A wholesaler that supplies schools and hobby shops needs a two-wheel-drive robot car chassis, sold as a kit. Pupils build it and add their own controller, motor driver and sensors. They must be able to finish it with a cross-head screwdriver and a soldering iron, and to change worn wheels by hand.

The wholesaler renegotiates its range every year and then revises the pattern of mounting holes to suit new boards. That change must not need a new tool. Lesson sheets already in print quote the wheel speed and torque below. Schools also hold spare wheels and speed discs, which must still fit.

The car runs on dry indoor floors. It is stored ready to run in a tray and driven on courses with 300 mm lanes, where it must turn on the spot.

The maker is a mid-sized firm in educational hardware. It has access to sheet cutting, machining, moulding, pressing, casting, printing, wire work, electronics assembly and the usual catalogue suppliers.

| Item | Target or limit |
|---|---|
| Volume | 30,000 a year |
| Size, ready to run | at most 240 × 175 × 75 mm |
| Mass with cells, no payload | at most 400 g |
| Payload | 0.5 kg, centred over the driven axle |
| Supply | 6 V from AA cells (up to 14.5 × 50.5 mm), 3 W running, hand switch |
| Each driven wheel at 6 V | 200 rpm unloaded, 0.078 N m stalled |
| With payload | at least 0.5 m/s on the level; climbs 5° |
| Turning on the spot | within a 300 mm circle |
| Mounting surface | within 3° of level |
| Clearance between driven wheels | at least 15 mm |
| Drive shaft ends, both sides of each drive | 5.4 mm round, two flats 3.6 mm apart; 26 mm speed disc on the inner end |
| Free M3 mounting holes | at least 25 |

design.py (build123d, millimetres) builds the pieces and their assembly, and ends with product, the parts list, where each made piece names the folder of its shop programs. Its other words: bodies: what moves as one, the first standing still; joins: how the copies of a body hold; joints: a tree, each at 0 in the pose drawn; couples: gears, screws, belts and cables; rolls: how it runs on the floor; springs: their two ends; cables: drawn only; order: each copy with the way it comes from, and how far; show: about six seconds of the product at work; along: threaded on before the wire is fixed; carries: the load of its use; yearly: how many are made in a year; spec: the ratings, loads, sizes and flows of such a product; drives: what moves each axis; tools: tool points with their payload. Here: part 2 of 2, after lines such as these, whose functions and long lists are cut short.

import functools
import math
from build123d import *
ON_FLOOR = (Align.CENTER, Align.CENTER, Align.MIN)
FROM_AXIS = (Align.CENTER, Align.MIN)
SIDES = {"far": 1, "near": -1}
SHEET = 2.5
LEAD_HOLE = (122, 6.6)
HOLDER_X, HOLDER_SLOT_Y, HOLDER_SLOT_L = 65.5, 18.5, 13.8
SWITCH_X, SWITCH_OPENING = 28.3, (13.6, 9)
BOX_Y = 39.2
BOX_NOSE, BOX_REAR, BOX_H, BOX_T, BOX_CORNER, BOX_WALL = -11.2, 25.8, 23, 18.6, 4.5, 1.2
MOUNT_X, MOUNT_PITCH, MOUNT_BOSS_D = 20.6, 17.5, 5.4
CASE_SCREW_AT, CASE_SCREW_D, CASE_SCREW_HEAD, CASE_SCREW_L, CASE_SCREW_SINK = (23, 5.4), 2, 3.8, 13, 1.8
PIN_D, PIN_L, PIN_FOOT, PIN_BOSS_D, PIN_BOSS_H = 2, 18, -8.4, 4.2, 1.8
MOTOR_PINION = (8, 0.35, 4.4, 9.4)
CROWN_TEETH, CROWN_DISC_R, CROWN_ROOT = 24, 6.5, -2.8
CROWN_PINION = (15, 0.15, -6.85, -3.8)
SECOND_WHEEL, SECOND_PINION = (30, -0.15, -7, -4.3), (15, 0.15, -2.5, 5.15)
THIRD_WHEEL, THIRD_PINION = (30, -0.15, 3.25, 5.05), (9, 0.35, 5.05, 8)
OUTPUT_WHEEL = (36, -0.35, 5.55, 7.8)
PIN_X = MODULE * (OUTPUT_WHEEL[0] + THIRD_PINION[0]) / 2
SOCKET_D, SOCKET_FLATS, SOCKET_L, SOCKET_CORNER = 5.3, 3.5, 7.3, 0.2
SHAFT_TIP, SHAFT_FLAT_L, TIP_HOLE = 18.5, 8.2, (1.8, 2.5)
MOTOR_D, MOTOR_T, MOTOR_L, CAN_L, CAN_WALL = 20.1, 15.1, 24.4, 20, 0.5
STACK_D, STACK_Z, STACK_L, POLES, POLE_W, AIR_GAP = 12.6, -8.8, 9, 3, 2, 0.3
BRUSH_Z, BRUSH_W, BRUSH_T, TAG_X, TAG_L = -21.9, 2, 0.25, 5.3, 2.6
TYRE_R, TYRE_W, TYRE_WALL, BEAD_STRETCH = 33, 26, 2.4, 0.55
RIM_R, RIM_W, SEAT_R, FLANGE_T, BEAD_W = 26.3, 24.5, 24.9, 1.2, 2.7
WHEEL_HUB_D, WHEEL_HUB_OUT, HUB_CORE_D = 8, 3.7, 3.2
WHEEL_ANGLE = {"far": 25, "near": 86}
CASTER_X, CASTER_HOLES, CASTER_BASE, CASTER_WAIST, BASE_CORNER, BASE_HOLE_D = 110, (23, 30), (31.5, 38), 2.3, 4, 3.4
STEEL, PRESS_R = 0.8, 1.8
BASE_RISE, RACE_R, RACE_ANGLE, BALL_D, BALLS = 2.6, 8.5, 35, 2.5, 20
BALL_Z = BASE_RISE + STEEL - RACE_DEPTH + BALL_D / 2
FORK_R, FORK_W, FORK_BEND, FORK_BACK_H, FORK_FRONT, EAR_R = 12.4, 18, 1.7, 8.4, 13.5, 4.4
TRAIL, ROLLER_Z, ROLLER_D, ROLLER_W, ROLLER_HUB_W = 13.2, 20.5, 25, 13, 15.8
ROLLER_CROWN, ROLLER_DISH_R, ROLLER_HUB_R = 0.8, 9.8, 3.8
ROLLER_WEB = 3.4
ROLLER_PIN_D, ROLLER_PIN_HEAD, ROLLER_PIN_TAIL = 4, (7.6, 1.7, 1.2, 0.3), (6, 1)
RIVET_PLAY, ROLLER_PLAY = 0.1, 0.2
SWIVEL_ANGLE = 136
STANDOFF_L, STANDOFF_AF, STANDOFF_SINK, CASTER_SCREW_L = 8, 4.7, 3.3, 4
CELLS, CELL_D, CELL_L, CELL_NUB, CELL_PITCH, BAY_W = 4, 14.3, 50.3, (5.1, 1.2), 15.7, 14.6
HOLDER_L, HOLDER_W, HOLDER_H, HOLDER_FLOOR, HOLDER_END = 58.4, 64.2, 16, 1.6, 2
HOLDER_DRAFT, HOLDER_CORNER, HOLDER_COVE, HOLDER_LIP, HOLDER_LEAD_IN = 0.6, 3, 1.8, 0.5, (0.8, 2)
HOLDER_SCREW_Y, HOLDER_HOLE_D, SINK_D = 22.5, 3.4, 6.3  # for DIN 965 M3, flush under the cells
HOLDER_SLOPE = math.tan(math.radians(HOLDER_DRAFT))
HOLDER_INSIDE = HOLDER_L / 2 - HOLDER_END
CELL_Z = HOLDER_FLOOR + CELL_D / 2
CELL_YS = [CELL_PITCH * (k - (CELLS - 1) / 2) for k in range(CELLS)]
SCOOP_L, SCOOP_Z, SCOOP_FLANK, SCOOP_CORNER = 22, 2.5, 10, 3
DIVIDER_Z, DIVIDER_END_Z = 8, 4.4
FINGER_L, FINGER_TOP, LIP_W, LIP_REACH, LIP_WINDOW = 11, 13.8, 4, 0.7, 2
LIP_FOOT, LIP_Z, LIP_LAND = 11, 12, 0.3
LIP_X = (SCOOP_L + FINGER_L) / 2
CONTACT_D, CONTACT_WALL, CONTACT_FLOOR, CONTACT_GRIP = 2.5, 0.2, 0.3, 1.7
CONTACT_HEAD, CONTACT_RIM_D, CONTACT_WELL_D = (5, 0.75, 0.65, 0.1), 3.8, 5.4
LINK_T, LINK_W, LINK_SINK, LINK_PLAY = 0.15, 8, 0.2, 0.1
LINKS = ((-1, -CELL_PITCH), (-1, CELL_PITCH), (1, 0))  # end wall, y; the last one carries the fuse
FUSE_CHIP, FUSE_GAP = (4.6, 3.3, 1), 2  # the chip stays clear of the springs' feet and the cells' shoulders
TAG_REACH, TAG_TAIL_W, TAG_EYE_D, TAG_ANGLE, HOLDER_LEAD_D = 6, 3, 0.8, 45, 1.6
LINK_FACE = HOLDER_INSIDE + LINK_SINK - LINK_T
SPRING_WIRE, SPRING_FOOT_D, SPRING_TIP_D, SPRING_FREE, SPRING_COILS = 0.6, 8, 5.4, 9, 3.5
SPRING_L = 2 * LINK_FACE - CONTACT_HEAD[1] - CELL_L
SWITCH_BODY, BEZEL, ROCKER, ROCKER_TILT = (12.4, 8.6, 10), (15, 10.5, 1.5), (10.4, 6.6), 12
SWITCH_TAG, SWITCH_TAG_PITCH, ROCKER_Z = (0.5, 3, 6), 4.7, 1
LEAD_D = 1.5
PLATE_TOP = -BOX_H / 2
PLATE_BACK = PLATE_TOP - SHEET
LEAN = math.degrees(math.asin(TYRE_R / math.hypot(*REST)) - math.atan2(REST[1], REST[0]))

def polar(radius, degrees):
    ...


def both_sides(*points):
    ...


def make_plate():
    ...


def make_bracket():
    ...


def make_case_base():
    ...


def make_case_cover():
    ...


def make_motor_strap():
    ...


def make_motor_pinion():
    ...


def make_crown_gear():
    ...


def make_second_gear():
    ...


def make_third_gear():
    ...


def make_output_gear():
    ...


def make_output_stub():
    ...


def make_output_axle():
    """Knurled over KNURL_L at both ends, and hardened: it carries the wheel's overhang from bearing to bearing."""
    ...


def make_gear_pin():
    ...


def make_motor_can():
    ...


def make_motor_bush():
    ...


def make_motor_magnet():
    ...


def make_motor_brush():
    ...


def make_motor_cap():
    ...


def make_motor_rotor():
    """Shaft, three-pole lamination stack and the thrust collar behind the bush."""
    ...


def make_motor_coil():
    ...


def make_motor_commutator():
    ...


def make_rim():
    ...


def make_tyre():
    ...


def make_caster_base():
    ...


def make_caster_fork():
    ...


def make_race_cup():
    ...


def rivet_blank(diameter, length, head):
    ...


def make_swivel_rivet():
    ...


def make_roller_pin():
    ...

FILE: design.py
def make_roller():
    r, half, hub, bore = ROLLER_D / 2, ROLLER_W / 2, ROLLER_HUB_W / 2, (ROLLER_PIN_D + ROLLER_PLAY) / 2
    with BuildPart() as roller:
        with BuildSketch(Plane.XZ) as section:
            with BuildLine():
                ThreePointArc((r - ROLLER_CROWN, -half), (r, 0), (r - ROLLER_CROWN, half))
                side = [(r - ROLLER_CROWN, half), (ROLLER_DISH_R, half), (ROLLER_DISH_R - 1.2, ROLLER_WEB / 2), (ROLLER_HUB_R + 0.4, ROLLER_WEB / 2),
                        (ROLLER_HUB_R, hub), (bore + 0.4, hub), (bore + 0.08, hub - 0.3), (bore, 0)]
                for way in (1, -1):
                    Polyline(*[(x, way * z) for x, z in side])
            make_face()
            fillet([v for v in section.vertices() if abs(abs(v.Y) - ROLLER_WEB / 2) < 0.01], 1.5)
            fillet([v for v in section.vertices() if abs(abs(v.Y) - half) < 0.01], 1)
        revolve(axis=Axis.Z)
    return roller.part


def make_ball():
    with BuildPart() as ball:
        Sphere(BALL_D / 2)
    return ball.part


def make_standoff():
    """Tapped M3 right through."""
    with BuildPart() as standoff:
        with BuildSketch():
            RegularPolygon(STANDOFF_AF / 2, 6, major_radius=False)
        extrude(amount=STANDOFF_L)
        for face in standoff.faces().filter_by(Axis.Z):
            with Locations(face):
                CounterSinkHole(1.5, STANDOFF_SINK / 2, counter_sink_angle=90)
    return standoff.part


# ---------------------------------------------------------------- holder, cells and switch

def link_outline(play=0):
    with BuildSketch() as outline:
        SlotCenterToCenter(CELL_PITCH, LINK_W + 2 * play)
    return outline.sketch


def tag_outline(play=0):
    """A disc for the contact, and a tail along x for the lead."""
    with BuildSketch() as outline:
        Circle(LINK_W / 2 + play)
        with Locations((TAG_REACH / 2, 0)):
            SlotCenterToCenter(TAG_REACH, TAG_TAIL_W + 2 * play)
        fillet([v for v in outline.vertices() if 0 < v.X < LINK_W / 2 + play], 1)
    return outline.sketch


def on_end_wall(end, y, turn=0):
    """A place on the floor of a pocket, which leans with its end wall: z points into the holder, and x along the wall, turned down by turn."""
    floor = Plane((end * (HOLDER_INSIDE + LINK_SINK), y, CELL_Z), x_dir=(0, 1, 0), z_dir=(-end, 0, HOLDER_SLOPE))
    return Location(floor) * Location((0, 0, 0), (0, 0, end * turn))


LINK_SEATS = [on_end_wall(end, y) for end, y in LINKS]
TAG_SEATS = [on_end_wall(1, CELL_YS[0], 180 - TAG_ANGLE), on_end_wall(1, CELL_YS[-1], TAG_ANGLE)]
LEAD_SEATS = [Location((seat * Location((TAG_REACH, 0, 0))).position, (0, 90, 0)) for seat in TAG_SEATS]
# each bay's z runs from the minus end to the plus end; the cells lie head to tail
BAY_AXES = [Location((0, y, CELL_Z), (0, 90 * (-1) ** k, 0)) for k, y in enumerate(CELL_YS)]
# each contact's z runs from under its head, away from its rim: minus end, then plus end
CONTACT_SEATS = [bay * seat for bay in BAY_AXES for seat in (
    Location((0, 0, SPRING_WIRE - LINK_FACE - CONTACT_GRIP), (180, 0, 0)), Location((0, 0, LINK_FACE), (180, 0, 0)))]
# each lip's y runs from the side of a bay toward its cell
LIP_SEATS = [Location((x, y - way * BAY_W / 2, 0), (0, 0, 90 - 90 * way)) for x in (-LIP_X, LIP_X) for y in CELL_YS for way in (1, -1)]


def holder_room():
    link_pocket, tag_pocket = link_outline(LINK_PLAY), tag_outline(LINK_PLAY)
    narrower, (ramp, ramp_h) = HOLDER_SLOPE * CELL_D, HOLDER_LEAD_IN
    with BuildPart() as room:
        with BuildSketch(Plane.XY.offset(HOLDER_FLOOR)):
            Rectangle(2 * HOLDER_INSIDE - narrower, 2 * CELL_YS[-1] + BAY_W - narrower)
        extrude(amount=HOLDER_H, taper=-HOLDER_DRAFT)
        fillet(room.edges().group_by(Axis.Z)[0].filter_by(Axis.X), HOLDER_COVE)
        # lead-in for the cells' ends
        with BuildSketch(Plane.XZ):
            edge = [(HOLDER_INSIDE, HOLDER_H - ramp_h), (HOLDER_INSIDE + ramp, HOLDER_H), (HOLDER_INSIDE + ramp, HOLDER_H + 1)]
            Polygon(*edge, *[(-x, z) for x, z in edge[::-1]], align=None)
        extrude(amount=CELL_YS[-1] + BAY_W / 2, both=True)
        # pockets for links and tags, shallow and bevelled so that they strip off the core
        for outline, seats in ((link_pocket, LINK_SEATS), (tag_pocket, TAG_SEATS)):
            with BuildSketch(*[Plane(seat) for seat in seats]):
                add(outline)
            extrude(amount=1.5 * LINK_SINK, taper=-45)
    return room.part


def holder_scoop(z=SCOOP_Z):
    """A notch across the holder, down to z."""
    flare = HOLDER_H * math.tan(math.radians(SCOOP_FLANK))
    with BuildPart() as scoop:
        with BuildSketch(Plane.XZ.shift_origin((0, 0, z))) as outline:
            Trapezoid(SCOOP_L + 2 * flare, HOLDER_H, 90 + SCOOP_FLANK, align=FROM_AXIS)
            fillet(outline.vertices().group_by(Axis.Y)[0], SCOOP_CORNER)
        extrude(amount=HOLDER_W, both=True)
    return scoop.part


def lip_and_window():
    """A lip with its lead-in, and the room under it down through the floor."""
    foot, top = ((HOLDER_SLOPE * (CELL_Z - z), z) for z in (LIP_FOOT, FINGER_TOP))
    draft = HOLDER_SLOPE * LIP_Z
    outlines = ([foot, (LIP_REACH, LIP_Z), (LIP_REACH, LIP_Z + LIP_LAND), top, (-0.3, FINGER_TOP), (-0.3, LIP_FOOT)],
                [foot, (foot[0] - draft, -1), (LIP_WINDOW + draft, -1), (LIP_WINDOW, LIP_Z), (LIP_REACH, LIP_Z)])
    solids = []
    for outline in outlines:
        with BuildPart() as solid:
            with BuildSketch(Plane.YZ):
                Polygon(*outline, align=None)
            extrude(amount=LIP_W / 2, both=True)
        solids.append(solid.part)
    return solids


def make_cell_holder():
    room, scoop, (lip, window) = holder_room(), holder_scoop(), lip_and_window()
    waist, step = holder_scoop(DIVIDER_Z), holder_scoop(DIVIDER_END_Z)
    # a divider rises in two fingers that carry its lips, and passes under the links at its ends
    with BuildPart() as divider:
        with BuildSketch(Plane.YZ.shift_origin((0, 0, HOLDER_FLOOR))):
            Trapezoid(CELL_PITCH - BAY_W + HOLDER_SLOPE * CELL_D, FINGER_TOP - HOLDER_FLOOR, 90 - HOLDER_DRAFT, align=FROM_AXIS)
        extrude(amount=(HOLDER_L - HOLDER_END) / 2, both=True)
        add(waist, mode=Mode.SUBTRACT)
        with GridLocations(4 * LIP_X, 0, 2, 1):
            add(step, mode=Mode.SUBTRACT)
    with BuildPart() as holder:
        with BuildSketch(Plane.YZ) as end_view:
            Trapezoid(HOLDER_W, HOLDER_H, 90 + HOLDER_DRAFT, align=FROM_AXIS)
            fillet(end_view.vertices().group_by(Axis.Y)[-1], HOLDER_LIP)
            fillet(end_view.vertices().group_by(Axis.Y)[0], HOLDER_CORNER)
        extrude(amount=HOLDER_L / 2, both=True)
        add([room, scoop], mode=Mode.SUBTRACT)
        with GridLocations(0, CELL_PITCH, 1, CELLS - 1):
            add(divider.part)
        with Locations(*LIP_SEATS):
            add(window, mode=Mode.SUBTRACT)
            add(lip)
        # holes for the contacts, with a well outside for a head or a rolled rim, and for the leads
        with Locations(*CONTACT_SEATS):
            Cylinder((CONTACT_D + RIVET_PLAY) / 2, 2 * HOLDER_END, mode=Mode.SUBTRACT)
        with Locations(*CONTACT_SEATS[::2], *[seat * Location((0, 0, -CONTACT_GRIP), (180, 0, 0)) for seat in CONTACT_SEATS[1::2]]):
            Cylinder(CONTACT_WELL_D / 2, HOLDER_END, align=ON_FLOOR, mode=Mode.SUBTRACT)
        with Locations(*LEAD_SEATS):
            Cylinder(HOLDER_LEAD_D / 2, 2 * HOLDER_END, mode=Mode.SUBTRACT)
        with Locations(*both_sides((0, HOLDER_SCREW_Y))), Locations((0, 0, HOLDER_FLOOR)):
            CounterSinkHole(HOLDER_HOLE_D / 2, SINK_D / 2, counter_sink_angle=90)
    return holder.part


def contact_blank(length):
    blank = rivet_blank(CONTACT_D, length, CONTACT_HEAD)
    with BuildPart() as hollow:
        add(blank)
        with Locations((0, 0, -length)):
            Cylinder(CONTACT_D / 2 - CONTACT_WALL, length - CONTACT_FLOOR, align=ON_FLOOR, mode=Mode.SUBTRACT)
    return hollow.part


def make_cell_contact():
    blank = contact_blank(CONTACT_GRIP)
    with BuildPart() as contact:
        add(blank)
        with BuildSketch(Plane.XY.offset(-CONTACT_GRIP)):
            Circle(CONTACT_RIM_D / 2)
            Circle(CONTACT_D / 2 - CONTACT_WALL, mode=Mode.SUBTRACT)
        extrude(amount=-CONTACT_WALL)
        fillet(contact.edges().group_by(Axis.Z)[0].sort_by(SortBy.RADIUS)[0], CONTACT_WALL)
    return contact.part


def make_cell_link():
    outline = link_outline()
    with BuildPart() as link:
        extrude(outline, LINK_T)
        with GridLocations(CELL_PITCH, 0, 2, 1):
            Hole((CONTACT_D + RIVET_PLAY) / 2)
    return link.part


def make_fuse_link():
    """A link split in the middle, where only the resettable fuse bridges it."""
    link = make_cell_link()
    with BuildPart() as fuse_link:
        add(link)
        with Locations((0, 0, LINK_T)):
            Box(*FUSE_CHIP, align=ON_FLOOR)
        Box(FUSE_GAP, 2 * LINK_W, 2 * LINK_T, mode=Mode.SUBTRACT)
    return fuse_link.part


def make_cell_tag():
    outline = tag_outline()
    with BuildPart() as tag:
        extrude(outline, LINK_T)
        Hole((CONTACT_D + RIVET_PLAY) / 2)
        with Locations((TAG_REACH, 0)):
            Hole(TAG_EYE_D / 2)
    return tag.part


def make_cell_spring():
    """As fitted: an eye for the contact, a flat turn out to the foot, the cone, and a flat end for the cell."""
    r, step = SPRING_WIRE / 2, 20
    eye, foot, tip = (CONTACT_D + RIVET_PLAY) / 2 + r, SPRING_FOOT_D / 2 - r, SPRING_TIP_D / 2 - r
    points = []
    for angle in range(-440, round(360 * SPRING_COILS) + 101, step):
        out, rise = (min(max(share, 0), 1) for share in (1 + angle / 180, angle / 360 / SPRING_COILS))
        radius = eye + (foot - eye) * (1 - math.cos(math.pi * out)) / 2 + (tip - foot) * rise
        points.append((*polar(radius, angle), r + (SPRING_L - SPRING_WIRE) * rise))
    with BuildPart() as spring:
        with BuildLine():
            wire = Spline(*points)
        with BuildSketch(Plane(wire @ 0, z_dir=wire % 0)):
            Circle(r)
        sweep(path=wire)
    return spring.part


def make_cell():
    with BuildPart() as cell:
        Cylinder(CELL_D / 2, CELL_L - CELL_NUB[1], align=ON_FLOOR)
        fillet(cell.edges().filter_by(GeomType.CIRCLE), 0.5)
        Cylinder(CELL_NUB[0] / 2, CELL_L, align=ON_FLOOR)
        fillet(cell.edges().group_by(Axis.Z)[-1], 0.4)
    return cell.part


def make_switch_body():
    length, width, depth = SWITCH_BODY
    with BuildPart() as body:
        with Locations((0, 0, -BEZEL[2])):
            Box(*BEZEL, align=ON_FLOOR)
        chamfer(body.edges().group_by(Axis.Z)[0], 0.5)
        Box(*SWITCH_BODY, align=ON_FLOOR)
        chamfer(body.edges().group_by(Axis.Z)[-1], 0.5)
        # a sprung barb at each end snaps behind the plate
        with BuildSketch(Plane.XZ):
            for way in (1, -1):
                barb = [(length / 2, 0), (SWITCH_OPENING[0] / 2, 0), (SWITCH_OPENING[0] / 2, SHEET), (SWITCH_OPENING[0] / 2 + 0.4, SHEET),
                        (length / 2, depth - 2.5)]
                Polygon(*[(way * x, z) for x, z in barb[::way]], align=None)
        extrude(amount=2, both=True)
        # barriers between the tags
        with Locations((0, 0, depth)), GridLocations(SWITCH_TAG_PITCH, 0, 2, 1):
            Box(1, width - 2, 3.5, align=ON_FLOOR)
        with Locations((0, 0, depth - 1)), GridLocations(SWITCH_TAG_PITCH, 0, 3, 1):
            Box(*SWITCH_TAG, align=ON_FLOOR, mode=Mode.SUBTRACT)
        # the rocker's well and pivot holes
        with Locations((0, 0, -BEZEL[2])):
            Box(ROCKER[0] + 0.6, ROCKER[1] + 0.3, 5, align=ON_FLOOR, mode=Mode.SUBTRACT)
        with Locations((0, 0, ROCKER_Z)):
            Cylinder(0.8, width, rotation=(90, 0, 0), mode=Mode.SUBTRACT)
    return body.part


def make_switch_tag():
    with BuildPart() as tag:
        Box(*SWITCH_TAG[:2], SWITCH_TAG[2] + 1, align=ON_FLOOR)
        fillet(tag.edges().filter_by(Axis.X).group_by(Axis.Z)[-1], 0.8)
        with Locations((0, 0, SWITCH_TAG[2] - 0.6)):
            Cylinder(0.7, 1, rotation=(0, 90, 0), mode=Mode.SUBTRACT)
    return tag.part


def make_switch_rocker():
    half = ROCKER[0] / 2
    with BuildPart() as rocker:
        with BuildSketch(Plane.XZ):
            Circle(half)
            Polygon((-half, 1), (-half, -4.3), (0, -3.3), (half, -4.3), (half, 1), align=None, mode=Mode.INTERSECT)
        extrude(amount=ROCKER[1] / 2, both=True)
        Cylinder(0.75, SWITCH_BODY[1] - 0.2, rotation=(90, 0, 0))
    return rocker.part


# ---------------------------------------------------------------- screws and nuts

def screw(diameter, length, head, top, point=0.35):
    """A cross-recessed screw; head is its half section as (radius, z) corners from the shank to the top."""
    with BuildPart() as part:
        with BuildSketch(Plane.XZ):
            with BuildLine():
                Polyline((0, top), (0, -length), (diameter / 2 - point, -length), (diameter / 2, 2 * point - length), *head)
                if head[-1][1] < top:
                    TangentArc((0, top), head[-1], tangent=(1, 0))
                else:
                    Line((0, top), head[-1])
            make_face()
        revolve(axis=Axis.Z)
        for plane in (Plane.XZ, Plane.YZ):
            with BuildSketch(plane.shift_origin((0, 0, top))):
                Polygon((-0.52 * diameter, 0), (-0.12 * diameter, -0.5 * diameter), (0.12 * diameter, -0.5 * diameter), (0.52 * diameter, 0), align=None)
            extrude(amount=0.12 * diameter, both=True, mode=Mode.SUBTRACT)
    return part.part


def pan_screw(length):
    return screw(3, length, [(1.5, 0), (2.8, 0), (2.8, 1.3)], 2.4)


def make_motor_screw():
    return pan_screw(30)


def make_plate_screw():
    return pan_screw(6)


def make_caster_screw():
    return screw(3, CASTER_SCREW_L, [(1.5, 0), (3.2, 0), (3.2, 0.5), (2.5, 0.6), (2.4, 1.1)], 1.9)


def make_holder_screw():
    return screw(3, 8, [(1.5, -1.65), (2.8, -0.35), (2.8, 0)], 0)


def make_case_screw():
    return screw(CASE_SCREW_D, CASE_SCREW_L, [(CASE_SCREW_D / 2, 0), (CASE_SCREW_HEAD / 2, 0), (CASE_SCREW_HEAD / 2, 0.9)], 1.65, 0.75)


def make_nut():
    with BuildPart() as nut:
        with BuildSketch():
            RegularPolygon(2.75, 6, major_radius=False)
        extrude(amount=2.4)
        with BuildSketch(Plane.XZ):
            Polygon((1.5, 0), (2.7, 0), (3.3, 0.35), (3.3, 2.05), (2.7, 2.4), (1.5, 2.4), align=None)
        revolve(axis=Axis.Z, mode=Mode.INTERSECT)
    return nut.part


# ---------------------------------------------------------------- places

def turned(degrees):
    return Location((0, 0, 0), (0, 0, degrees))


def meshing(angle, teeth, other_teeth, toward):
    """The angle at which a gear meshes with one that stands at angle; toward is the way from that one to it."""
    return toward + 180 + (180 - teeth * (angle - toward)) / other_teeth


def train_angles(wheel):
    third = meshing(wheel, OUTPUT_WHEEL[0], THIRD_PINION[0], 0)
    second = meshing(third, THIRD_WHEEL[0], SECOND_PINION[0], 180)
    crown = meshing(second, SECOND_WHEEL[0], CROWN_PINION[0], 0)
    return {"wheel": wheel, "third": third, "second": second, "crown": crown, "rotor": -(180 + CROWN_TEETH * crown) / MOTOR_PINION[0]}


FLIP = Location((0, 0, 0), (180, 0, 0))
BRUSHES = [Location((0, 0, BRUSH_Z), (0, turn, 0)) for turn in (0, 180)]
CHASSIS = Location((0, 0, TYRE_R), (0, LEAN, 0))
BOX = {name: CHASSIS * Location((0, side * BOX_Y, 0), (-90 * side, 0, 0)) for name, side in SIDES.items()}
ANGLE = {name: train_angles(WHEEL_ANGLE[name]) for name in SIDES}
SHAFT = {name: BOX[name] * turned(ANGLE[name]["wheel"]) for name in SIDES}
PIN = {name: BOX[name] * Location((PIN_X, 0, 0)) for name in SIDES}
MOTOR = {name: BOX[name] * Location(Plane((BOX_REAR, 0, 0), x_dir=(0, 1, 0), z_dir=(-1, 0, 0))) for name in SIDES}
ROTOR = {name: MOTOR[name] * turned(ANGLE[name]["rotor"]) for name in SIDES}
RIM_Z = SHAFT_TIP - SOCKET_L + WHEEL_HUB_OUT
CASTER = CHASSIS * Location((CASTER_X, 0, PLATE_TOP + STANDOFF_L))
FORK = CASTER * turned(SWIVEL_ANGLE)
ROLLER = FORK * Location((TRAIL, 0, ROLLER_Z), (-90, 0, 0))
POSTS = [CASTER * place for place in GridLocations(*CASTER_HOLES, 2, 2).local_locations]
HOLDER = CHASSIS * Location((HOLDER_X, 0, PLATE_BACK)) * FLIP
BAYS = [HOLDER * bay for bay in BAY_AXES]
SWITCH = CHASSIS * Location((SWITCH_X, 0, PLATE_BACK))
BOLTS = [BOX[name] * Location((MOUNT_X, way * MOUNT_PITCH / 2, 0)) for name in SIDES for way in (1, -1)]


def up(z):
    return Location((0, 0, z))


if __name__ == "__main__":
    plate, bracket, nut = make_plate(), make_bracket(), make_nut()
    case_base, case_cover, case_screw, strap = make_case_base(), make_case_cover(), make_case_screw(), make_motor_strap()
    pinion, crown, second, third = make_motor_pinion(), make_crown_gear(), make_second_gear(), make_third_gear()
    output, stub, axle, gear_pin = make_output_gear(), make_output_stub(), make_output_axle(), make_gear_pin()
    can, bush, magnet, cap, brush = make_motor_can(), make_motor_bush(), make_motor_magnet(), make_motor_cap(), make_motor_brush()
    rotor, coil, commutator = make_motor_rotor(), make_motor_coil(), make_motor_commutator()
    rim, tyre, ball, standoff = make_rim(), make_tyre(), make_ball(), make_standoff()
    motor_screw, plate_screw, caster_screw, holder_screw = make_motor_screw(), make_plate_screw(), make_caster_screw(), make_holder_screw()
    contact, link, cell_tag, spring = make_cell_contact(), make_cell_link(), make_cell_tag(), make_cell_spring()
    cell, tag = make_cell(), make_switch_tag()
    assembly = Compound(children=[
        CHASSIS * up(PLATE_BACK) * plate,  # Plate-1
        *[CHASSIS * Location((MOUNT_X, side * (BOX_Y + way * (BOX_T + SHEET) / 2) + SHEET / 2, 0), (90, 0, 0)) * bracket
          for side in SIDES.values() for way in (-1, 1)],  # Bracket
        *[place * up(BOX_T / 2 + SHEET) * motor_screw for place in BOLTS],  # Motor screw
        *[place * up(-BOX_T / 2 - SHEET) * FLIP * nut for place in BOLTS],  # Nut
        *[BOX[name] * FLIP * case_base for name in SIDES],  # Case base
        *[BOX[name] * case_cover for name in SIDES],  # Case cover
        *[BOX[name] * Location((x, y, BOX_T / 2 - CASE_SCREW_SINK)) * case_screw for name in SIDES for x, y in both_sides(CASE_SCREW_AT)],  # Case screw
        *[PIN[name] * up(PIN_FOOT) * gear_pin for name in SIDES],  # Gear pin
        *[ROTOR[name] * pinion for name in SIDES],  # Motor pinion
        *[PIN[name] * turned(ANGLE[name]["crown"]) * crown for name in SIDES],  # Crown gear
        *[BOX[name] * turned(ANGLE[name]["second"]) * second for name in SIDES],  # Second gear
        *[PIN[name] * turned(ANGLE[name]["third"]) * third for name in SIDES],  # Third gear
        *[SHAFT[name] * output for name in SIDES],  # Output gear
        *[SHAFT[name] * FLIP * stub for name in SIDES],  # Output stub
        *[SHAFT[name] * axle for name in SIDES],  # Output axle
        *[MOTOR[name] * can for name in SIDES],  # Motor can
        *[MOTOR[name] * bush for name in SIDES],  # Motor bush
        *[MOTOR[name] * turned(turn) * magnet for name in SIDES for turn in (0, 180)],  # Motor magnet
        *[MOTOR[name] * cap for name in SIDES],  # Motor cap
        *[MOTOR[name] * place * brush for name in SIDES for place in BRUSHES],  # Motor brush
        *[ROTOR[name] * rotor for name in SIDES],  # Motor rotor
        *[ROTOR[name] * turned(360 * k / POLES) * coil for name in SIDES for k in range(POLES)],  # Motor coil
        *[ROTOR[name] * commutator for name in SIDES],  # Motor commutator
        *[BOX[name] * strap for name in SIDES],  # Motor strap
        *[SHAFT[name] * up(RIM_Z) * rim for name in SIDES],  # Rim
        *[SHAFT[name] * up(RIM_Z + RIM_W / 2) * tyre for name in SIDES],  # Tyre
        *[place * up(-STANDOFF_L) * standoff for place in POSTS],  # Standoff
        *[place * up(-STANDOFF_L - SHEET) * FLIP * plate_screw for place in POSTS],  # Plate screw
        *[place * up(STEEL) * caster_screw for place in POSTS],  # Caster screw
        CASTER * make_caster_base(),  # Caster base-1
        *[CASTER * Location((*polar(RACE_R, 360 * k / BALLS), BALL_Z)) * ball for k in range(BALLS)],  # Ball
        FORK * make_caster_fork(),  # Caster fork-1
        CASTER * make_race_cup(),  # Race cup-1
        CASTER * up(BASE_RISE + 2 * STEEL) * make_swivel_rivet(),  # Swivel rivet-1
        ROLLER * make_roller(),  # Roller-1
        ROLLER * up(FORK_W / 2) * make_roller_pin(),  # Roller pin-1
        HOLDER * make_cell_holder(),  # Cell holder-1
        *[HOLDER * Location((0, y, HOLDER_FLOOR)) * holder_screw for y in (-HOLDER_SCREW_Y, HOLDER_SCREW_Y)],  # Holder screw
        *[HOLDER * Location((0, y, -SHEET)) * FLIP * nut for y in (-HOLDER_SCREW_Y, HOLDER_SCREW_Y)],  # Nut
        *[HOLDER * seat * link for seat in LINK_SEATS[:-1]],  # Cell link
        HOLDER * LINK_SEATS[-1] * make_fuse_link(),  # Fuse link-1
        *[HOLDER * seat * cell_tag for seat in TAG_SEATS],  # Cell tag
        *[HOLDER * seat * contact for seat in CONTACT_SEATS],  # Cell contact
        *[bay * up(-LINK_FACE) * spring for bay in BAYS],  # Cell spring
        *[bay * up(SPRING_L - LINK_FACE) * cell for bay in BAYS],  # Cell
        SWITCH * make_switch_body(),  # Switch body-1
        *[SWITCH * Location((k * SWITCH_TAG_PITCH, 0, SWITCH_BODY[2] - 1)) * tag for k in (-1, 0, 1)],  # Switch tag
        SWITCH * Location((0, 0, ROCKER_Z), (0, ROCKER_TILT, 0)) * make_switch_rocker(),  # Switch rocker-1
    ])


def spot(place, x=0, y=0, z=0):
    return [round(v, 4) for v in (place * Location((x, y, z))).position]


def heading(place, x=0, y=0, z=1):
    return [round(v, 6) for v in ((place * Location((x, y, z))).position - place.position).normalized()]


def copies(name, *numbers):
    return [f"{name}-{n}" for n in numbers]


def put(names, way, travel, **more):
    return {"put": names, "from": way, "travel": travel, **more}


def made(folder, material, finish, **more):
    return {"folder": folder, "material": material, "finish": finish, **more}


def thread(male, diameter, pitch, start, end):
    return [{"male": male, "d": diameter, "pitch": pitch, "from": [0, 0, start], "to": [0, 0, end]}]


def lead(colour, *points):
    """A 26 AWG lead through (x, y, z) from the axle's middle; at each point it heads from the one before to the one after."""
    ways = [Vector(after) - Vector(before) for before, after in zip((points[0], *points), (*points[1:], points[-1]))]
    return {"d": LEAD_D, "finish": f"{colour} plastic", "through": [["frame", spot(CHASSIS, *p), heading(CHASSIS, *w)] for p, w in zip(points, ways)]}


UP, DOWN, AFT = heading(CHASSIS), heading(CHASSIS, z=-1), heading(CHASSIS, 1, 0, 0)
PAPER, YELLOW, IVORY, BLACK = "#c4936a plastic", "#e6dc28 plastic", "#ecebe6 plastic", "#1d1d1f plastic"
MOTOR_130, ROCKER_SWITCH = "130 DC motor 6 V 1.5 W, 10000 rpm, knurled shaft", "KCD11 rocker switch 3 A, three tags"
STALL_TORQUE = 0.078
NUMBER = {"far": 1, "near": 2}

bodies, joints, couples, drives, joins, order = {"frame": []}, [], [], [], [], []
order.append({"put": ["Plate-1"]})
for name, n in NUMBER.items():
    side = SIDES[name]
    out, inward, pair = [0, side, 0], [0, -side, 0], (2 * n - 1, 2 * n)
    turning = [f"Motor rotor-{n}", f"Motor commutator-{n}", *copies("Motor coil", *range(POLES * (n - 1) + 1, POLES * n + 1))]
    standing = [f"Motor can-{n}", f"Motor bush-{n}", f"Motor cap-{n}", *copies("Motor magnet", *pair), *copies("Motor brush", *pair)]
    bodies[f"{name} wheel"] = [f"{piece}-{n}" for piece in ("Output gear", "Output stub", "Output axle", "Rim", "Tyre")]
    bodies[f"{name} rotor"] = [*turning, f"Motor pinion-{n}"]
    for gear in ("third", "second", "crown"):
        bodies[f"{name} {gear} gear"] = [f"{gear.capitalize()} gear-{n}"]
    for body, place, axis in (("wheel", BOX, [0, 1, 0]), ("third gear", PIN, [0, 1, 0]), ("second gear", BOX, [0, 1, 0]), ("crown gear", PIN, [0, 1, 0]), ("rotor", MOTOR, AFT)):
        joints.append({"name": f"{name} {body}", "type": "hinge", "on": "frame", "moves": f"{name} {body}", "at": spot(place[name]), "axis": axis})
    for follows, drive, ratio, between in (
            ("third gear", "wheel", -OUTPUT_WHEEL[0] / THIRD_PINION[0], ("Third gear", "Output gear")),
            ("second gear", "third gear", -THIRD_WHEEL[0] / SECOND_PINION[0], ("Second gear", "Third gear")),
            ("crown gear", "second gear", -SECOND_WHEEL[0] / CROWN_PINION[0], ("Crown gear", "Second gear")),
            ("rotor", "crown gear", side * CROWN_TEETH / MOTOR_PINION[0], ("Motor pinion", "Crown gear"))):
        couples.append({"follows": f"{name} {follows}", "drive": f"{name} {drive}", "ratio": ratio, "between": [f"{piece}-{n}" for piece in between]})
    # 200 rpm free at 6 V, after 4 % for drag in the gears; rated at a quarter of the stall torque
    drives.append({"joint": f"{name} wheel", "by": [f"Motor can-{n}", f"Motor rotor-{n}"], "rated": 0.02, "peak": STALL_TORQUE, "speed": 1200})
    joins += [[f"Motor pinion-{n}", f"Motor rotor-{n}", "press"], [f"Output axle-{n}", f"Output stub-{n}", "press"],
              [f"Output axle-{n}", f"Output gear-{n}", "press"], [f"Rim-{n}", f"Output gear-{n}", "press"],
              [f"Gear pin-{n}", f"Case base-{n}", "press"], [f"Gear pin-{n}", f"Case cover-{n}", "press"], [f"Case cover-{n}", f"Case base-{n}", "press"],
              [f"Tyre-{n}", f"Rim-{n}", "snap"], [f"Motor strap-{n}", f"Case cover-{n}", "snap"], [f"Motor strap-{n}", f"Case base-{n}", "snap"]]
    order += [
        {"group": f"{name} motor", "steps": [{"put": standing + turning}, put([f"Motor pinion-{n}"], heading(MOTOR[name]), 12)]},
        # the shaft is pressed together on its own; the other two gears then mesh with it from the side, and a nest lowers the train onto the pin
        {"group": f"{name} train", "steps": [
            {"put": [f"Output stub-{n}"]}, put([f"Output axle-{n}"], out, 15), put([f"Second gear-{n}"], out, 30), put([f"Output gear-{n}"], out, 20),
            put([f"Crown gear-{n}"], AFT, 10), put([f"Third gear-{n}"], AFT, 10)]},
        {"group": f"{name} gearmotor", "steps": [
            {"put": [f"Case base-{n}"]}, put([f"Gear pin-{n}"], out, 15), put([f"@{name} train"], out, 35), put([f"@{name} motor"], AFT, 30),
            put([f"Case cover-{n}"], out, 25), put(copies("Case screw", *pair), out, 20), put([f"Motor strap-{n}"], AFT, 35)]},
        # the nut next to the plate lies on it with a flat, which holds it while the screw is turned
        put([f"@{name} gearmotor"], UP, 30), put([f"Bracket-{2 * n - 1}"], DOWN, 35), put([f"Bracket-{2 * n}"], out, 20),
        put(copies("Motor screw", *pair), out, 35), put(copies("Nut", *pair), inward, 8)]

FOUR = (1, 2, 3, 4)
bodies |= {"fork": ["Caster fork-1", "Roller pin-1"], "roller": ["Roller-1"], "rocker": ["Switch rocker-1"]}
joints += [
    {"name": "swivel", "type": "hinge", "on": "frame", "moves": "fork", "at": spot(CASTER), "axis": UP, "holds_by": "load"},
    {"name": "roller", "type": "hinge", "on": "fork", "moves": "roller", "at": spot(ROLLER), "axis": heading(ROLLER)},
    {"name": "switch", "type": "hinge", "on": "frame", "moves": "rocker", "at": spot(SWITCH, z=ROCKER_Z), "axis": [0, -1, 0], "range": [0, 2 * ROCKER_TILT],
     "holds_by": ["Switch rocker-1", "Switch body-1"]}]
joins += [["Swivel rivet-1", "Caster base-1", "stake"], ["Roller pin-1", "Caster fork-1", "stake"], ["Switch body-1", "Plate-1", "snap"]]
joins += [[f"Cell contact-{k + 1}", "Cell holder-1", "stake"] for k in range(2 * CELLS)]
joins += [[f"Cell contact-{2 * k - 1}", f"Cell spring-{k}", "stake"] for k in FOUR]
joins += [[f"Cell-{k}", "Cell holder-1", "snap"] for k in FOUR]
ALONG_BAY = [heading(bay) for bay in BAYS]
BACK_BAY = [heading(bay, z=-1) for bay in BAYS]
STRIPS = dict(zip([*copies("Cell link", 1, 2), "Fuse link-1", *copies("Cell tag", 1, 2)], LINK_SEATS + TAG_SEATS))
order += [
    {"group": "caster", "steps": [
        {"put": ["Caster base-1"]}, *[put(copies("Ball", *range(first, BALLS + 1, 2)), UP, 10) for first in (1, 2)],
        put(["Caster fork-1"], UP, 15), put(["Race cup-1"], UP, 30), put(["Swivel rivet-1"], UP, 30),
        put(["Roller-1"], UP, 25), put(["Roller pin-1"], heading(ROLLER), 25)]},
    put(copies("Standoff", *FOUR), UP, 10), put(copies("Plate screw", *FOUR), DOWN, 10), put(["@caster"], UP, 20), put(copies("Caster screw", 1, 3, 4), UP, 25),
    {"put": ["Caster screw-2"], "path": [[(CASTER_SCREW_L + 0.3) * v for v in UP], [20 * v for v in heading(FORK, 1, 0, 0)]]},
    put(["Switch body-1", "Switch rocker-1", *copies("Switch tag", 1, 2, 3)], DOWN, 25),
    {"group": "holder", "steps": [
        {"put": ["Cell holder-1"]},
        *[{"put": [strip], "path": [heading(HOLDER * seat), [15 * v for v in DOWN]]} for strip, seat in STRIPS.items()],
        *[put([f"Cell spring-{k}"], ALONG_BAY[k - 1], 8) for k in FOUR],
        *[put(copies("Cell contact", 2 * k - 1, 2 * k), BACK_BAY[k - 1], 8) for k in FOUR]]},
    put(["@holder"], DOWN, 20), put(copies("Holder screw", 1, 2), DOWN, 25), put(copies("Nut", 5, 6), UP, 8)]
for name, n in NUMBER.items():
    out = [0, SIDES[name], 0]
    order += [{"group": f"{name} road wheel", "steps": [{"put": [f"Rim-{n}"]}, put([f"Tyre-{n}"], out, 30)]}, put([f"@{name} road wheel"], out, 15)]
order.append(put(copies("Cell", *FOUR), DOWN, 20))

# Lead ends, from the axle's middle
TAG_AT = (BOX_REAR - BRUSH_Z, BOX_Y - MOTOR_T / 2 - TAG_L + 1, TAG_X)
SWITCH_TAG_Z = PLATE_BACK + SWITCH_BODY[2] + SWITCH_TAG[2] - 1.6
HOLDER_LEAD_AT = (HOLDER_X + LEAD_SEATS[1].position.X, LEAD_SEATS[1].position.Y, PLATE_BACK - LEAD_SEATS[1].position.Z)


def motor_tag(side, upper):
    return TAG_AT[0], side * TAG_AT[1], upper * TAG_AT[2]

def to_holder(side):
    """Down through a spare hole under the caster, and through the holder's rear wall to its tag."""
    (x, y), (tag_x, tag_y, tag_z) = LEAD_HOLE, HOLDER_LEAD_AT
    return [(x - 7, side * y, PLATE_TOP + 6), (x - 1.8, side * y, PLATE_TOP + 4), (x, side * y, PLATE_TOP), (x, side * y, PLATE_BACK - 1),
            (x - 2.5, side * (y + 3), PLATE_BACK - 6.5), (x - 9, side * (y + 14), PLATE_BACK - 6.5), (tag_x + 11, side * tag_y, tag_z),
            (tag_x + 4, side * tag_y, tag_z), (tag_x, side * tag_y, tag_z)]


product = {
    "name": "Two-wheel acrylic robot car chassis",
    "yearly": 30000,
    "pieces": {
        "Plate": made("plate", "acrylic", PAPER),
        "Bracket": made("bracket", "acrylic", PAPER),
        "Case base": made("case_base", "ABS", "#e8df4a plastic"),
        "Case cover": made("case_cover", "ABS", "#e8df4a plastic"),
        "Motor pinion": made("motor_pinion", "PA6", IVORY),
        "Crown gear": made("crown_gear", "acetal (POM)", IVORY),
        "Second gear": made("second_gear", "acetal (POM)", IVORY),
        "Third gear": made("third_gear", "PA6", IVORY),
        "Output gear": made("output_gear", "acetal (POM)", IVORY),
        "Output stub": made("output_stub", "acetal (POM)", IVORY),
        "Output axle": made("output_axle", "bolt steel 23MnB4", "zinc steel"),
        "Motor strap": made("motor_strap", "TPE", "clear"),
        "Rim": made("rim", "ABS", YELLOW),
        "Tyre": made("tyre", "rubber NR", "black rubber"),
        "Caster base": made("caster_base", "steel DC01", "zinc steel"),
        "Caster fork": made("caster_fork", "steel DC01", "zinc steel"),
        "Race cup": made("race_cup", "steel DC01", "zinc steel"),
        "Swivel rivet": made("swivel_rivet", "cold-heading steel C10C", "zinc steel", set=True),
        "Roller": made("roller", "PP", "#dfe1e8 plastic"),
        "Roller pin": made("roller_pin", "cold-heading steel C10C", "zinc steel", set=True),
        "Cell holder": made("cell_holder", "PP", BLACK),
        "Cell contact": made("cell_contact", "brass C260", "brass", set=True),
        "Cell link": made("cell_link", "brass C260", "brass"),
        "Cell tag": made("cell_tag", "brass C260", "brass"),
        "Motor can": {"bought": MOTOR_130, "material": "steel", "finish": "zinc steel", "grams": 5.7},
        "Motor bush": {"bought": MOTOR_130, "material": "bronze", "finish": "bronze", "grams": 0.2},
        "Motor magnet": {"bought": MOTOR_130, "material": "ferrite", "finish": "dark grey paint", "grams": 2.8},
        "Motor cap": {"bought": MOTOR_130, "material": "PA6", "finish": BLACK, "grams": 1},
        "Motor brush": {"bought": MOTOR_130, "material": "phosphor bronze", "finish": "copper", "grams": 0.06},
        "Motor rotor": {"bought": MOTOR_130, "material": "steel", "finish": "steel", "grams": 4.8},
        "Motor coil": {"bought": MOTOR_130, "material": "copper", "finish": "copper", "grams": 0.5},
        "Motor commutator": {"bought": MOTOR_130, "material": "copper", "finish": "copper", "grams": 0.2},
        "Switch body": {"bought": ROCKER_SWITCH, "material": "PA6", "finish": BLACK, "grams": 1.2},
        "Switch rocker": {"bought": ROCKER_SWITCH, "material": "PA6", "finish": BLACK, "grams": 0.3},
        "Switch tag": {"bought": ROCKER_SWITCH, "material": "brass", "finish": "tin", "grams": 0.1},
        "Fuse link": {"bought": "resettable fuse link to drawing, 1812 PTC 16 V, hold 1.1 A, trip 2.2 A, soldered across two brass tabs",
                      "material": "brass", "finish": "tin", "grams": 0.2},
        "Cell": {"bought": "CELL AA", "grams": 23},
        "Cell spring": {"bought": f"conical AA contact spring with rivet eye, nickel-plated music wire {SPRING_WIRE}, free length {SPRING_FREE}",
                        "material": "spring steel", "finish": "nickel", "grams": 0.2},
        "Standoff": {"bought": f"brass hexagon spacer M3x{STANDOFF_L}, tapped through", "material": "brass", "finish": "brass", "grams": 0.8,
                     "threads": thread(False, 3, 0.5, 0, STANDOFF_L)},
        "Ball": {"bought": f"BALL {BALL_D}"},
        "Gear pin": {"bought": f"ISO2338 {PIN_D}x{PIN_L}"},
        "Case screw": {"bought": f"TAPPING {CASE_SCREW_D}x{CASE_SCREW_L}"},
        "Motor screw": {"bought": "ISO7045 M3x30"},
        "Plate screw": {"bought": "ISO7045 M3x6"},
        "Caster screw": {"bought": f"washer-head screw M3x{CASTER_SCREW_L}, head 6.4 x 1.9", "material": "steel", "finish": "nickel", "grams": 0.5,
                         "threads": thread(True, 3, 0.5, 0, -CASTER_SCREW_L)},
        "Holder screw": {"bought": "countersunk screw DIN 965 M3x8", "material": "steel", "finish": "nickel", "grams": 0.5, "threads": thread(True, 3, 0.5, -1.65, -8)},
        "Nut": {"bought": "ISO4032 M3"},
    },
    "bodies": bodies,
    "joins": joins,
    "joints": joints,
    "couples": couples,
    "drives": drives,
    "tools": [{"on": "Plate-1", "at": spot(CHASSIS, z=PLATE_BACK), "payload_kg": 0.5}],  # the owner's boards and sensors, estimated
    "carries": [{"on": ["Plate-1"], "newtons": 5}],
    "rolls": {"along": [-1, 0, 0], "wheels": [["far wheel", "Tyre-1"], ["near wheel", "Tyre-2"]]},
    "springs": [{"copy": f"Cell spring-{k + 1}", "from": ["frame", spot(bay, z=-LINK_FACE)], "to": ["frame", spot(bay, z=SPRING_L - LINK_FACE)]}
                for k, bay in enumerate(BAYS)],
    # One rail: four AA cells in series, 6 V; 0.64 A at rated torque and 2.5 A at most with both motors stalled. The four springs drop 0.1 V at rated torque.
    # The link between the second and third cell carries a resettable fuse, which trips on a short circuit.
    # Holder plus -> switch (3 A, the only stop by hand) -> far motor -> near motor in parallel -> holder minus.
    # The kit has no driver, encoder reader or brake; the owner's two-channel driver goes between switch and motors to steer.
    "cables": [
        lead("red", (SWITCH_X + SWITCH_TAG_PITCH, 0, SWITCH_TAG_Z), (36, -8, 1.5), (44, -13, 1), (56, -13, -1), (72, -7, -4), (87, 2, -6), (100, 6, -6), *to_holder(1)),
        lead("red", motor_tag(1, -1), (45, 22, -4), (39, 14, -2), (31, 7, 0), (SWITCH_X, 0, SWITCH_TAG_Z)),
        lead("red", motor_tag(-1, 1), (46, -20, 2), (46, -6, -2), (48, 11, 0), (48, 22, 3.5), motor_tag(1, 1)),
        lead("black", motor_tag(-1, -1), (52, -21, -6), (58, -10, -6.5), (58.5, 2, -7), (55, 12, -7), (51, 21, -6), motor_tag(1, -1)),
        lead("black", motor_tag(1, 1), (44, 22, 5.5), (41, 12, 4.5), (40, 1, 4), (43, -10, 4), (53, -18, 1.5), (68, -19, -2), (85, -14, -5), (100, -7, -6), *to_holder(-1))],
    "order": order,
    "show": [
        {"move": {"switch": 2 * ROCKER_TILT}, "seconds": 0.4},
        {"move": {"roll": 80, "swivel": -SWIVEL_ANGLE, "roller": 360}, "seconds": 1.2, "steady": True},
        {"move": {"roll": 240, "roller": 1080}, "seconds": 1.6, "steady": True},
        {"move": {"roll": 160, "swivel": 180 - SWIVEL_ANGLE, "roller": 1440}, "seconds": 1.2, "steady": True},
        {"move": {"roll": 0, "roller": 2160}, "seconds": 1.6, "steady": True},
        {"move": {"switch": 0}, "seconds": 0.4}],
    # mass: 260 g for the kit and 92 g for its cells, estimated
    "spec": {"grams": 352, "volts": 6, "watts": 3, "size": [205, 158, 66], "loads": [{"joint": f"{name} wheel", "newton_metres": STALL_TORQUE} for name in SIDES]},
}
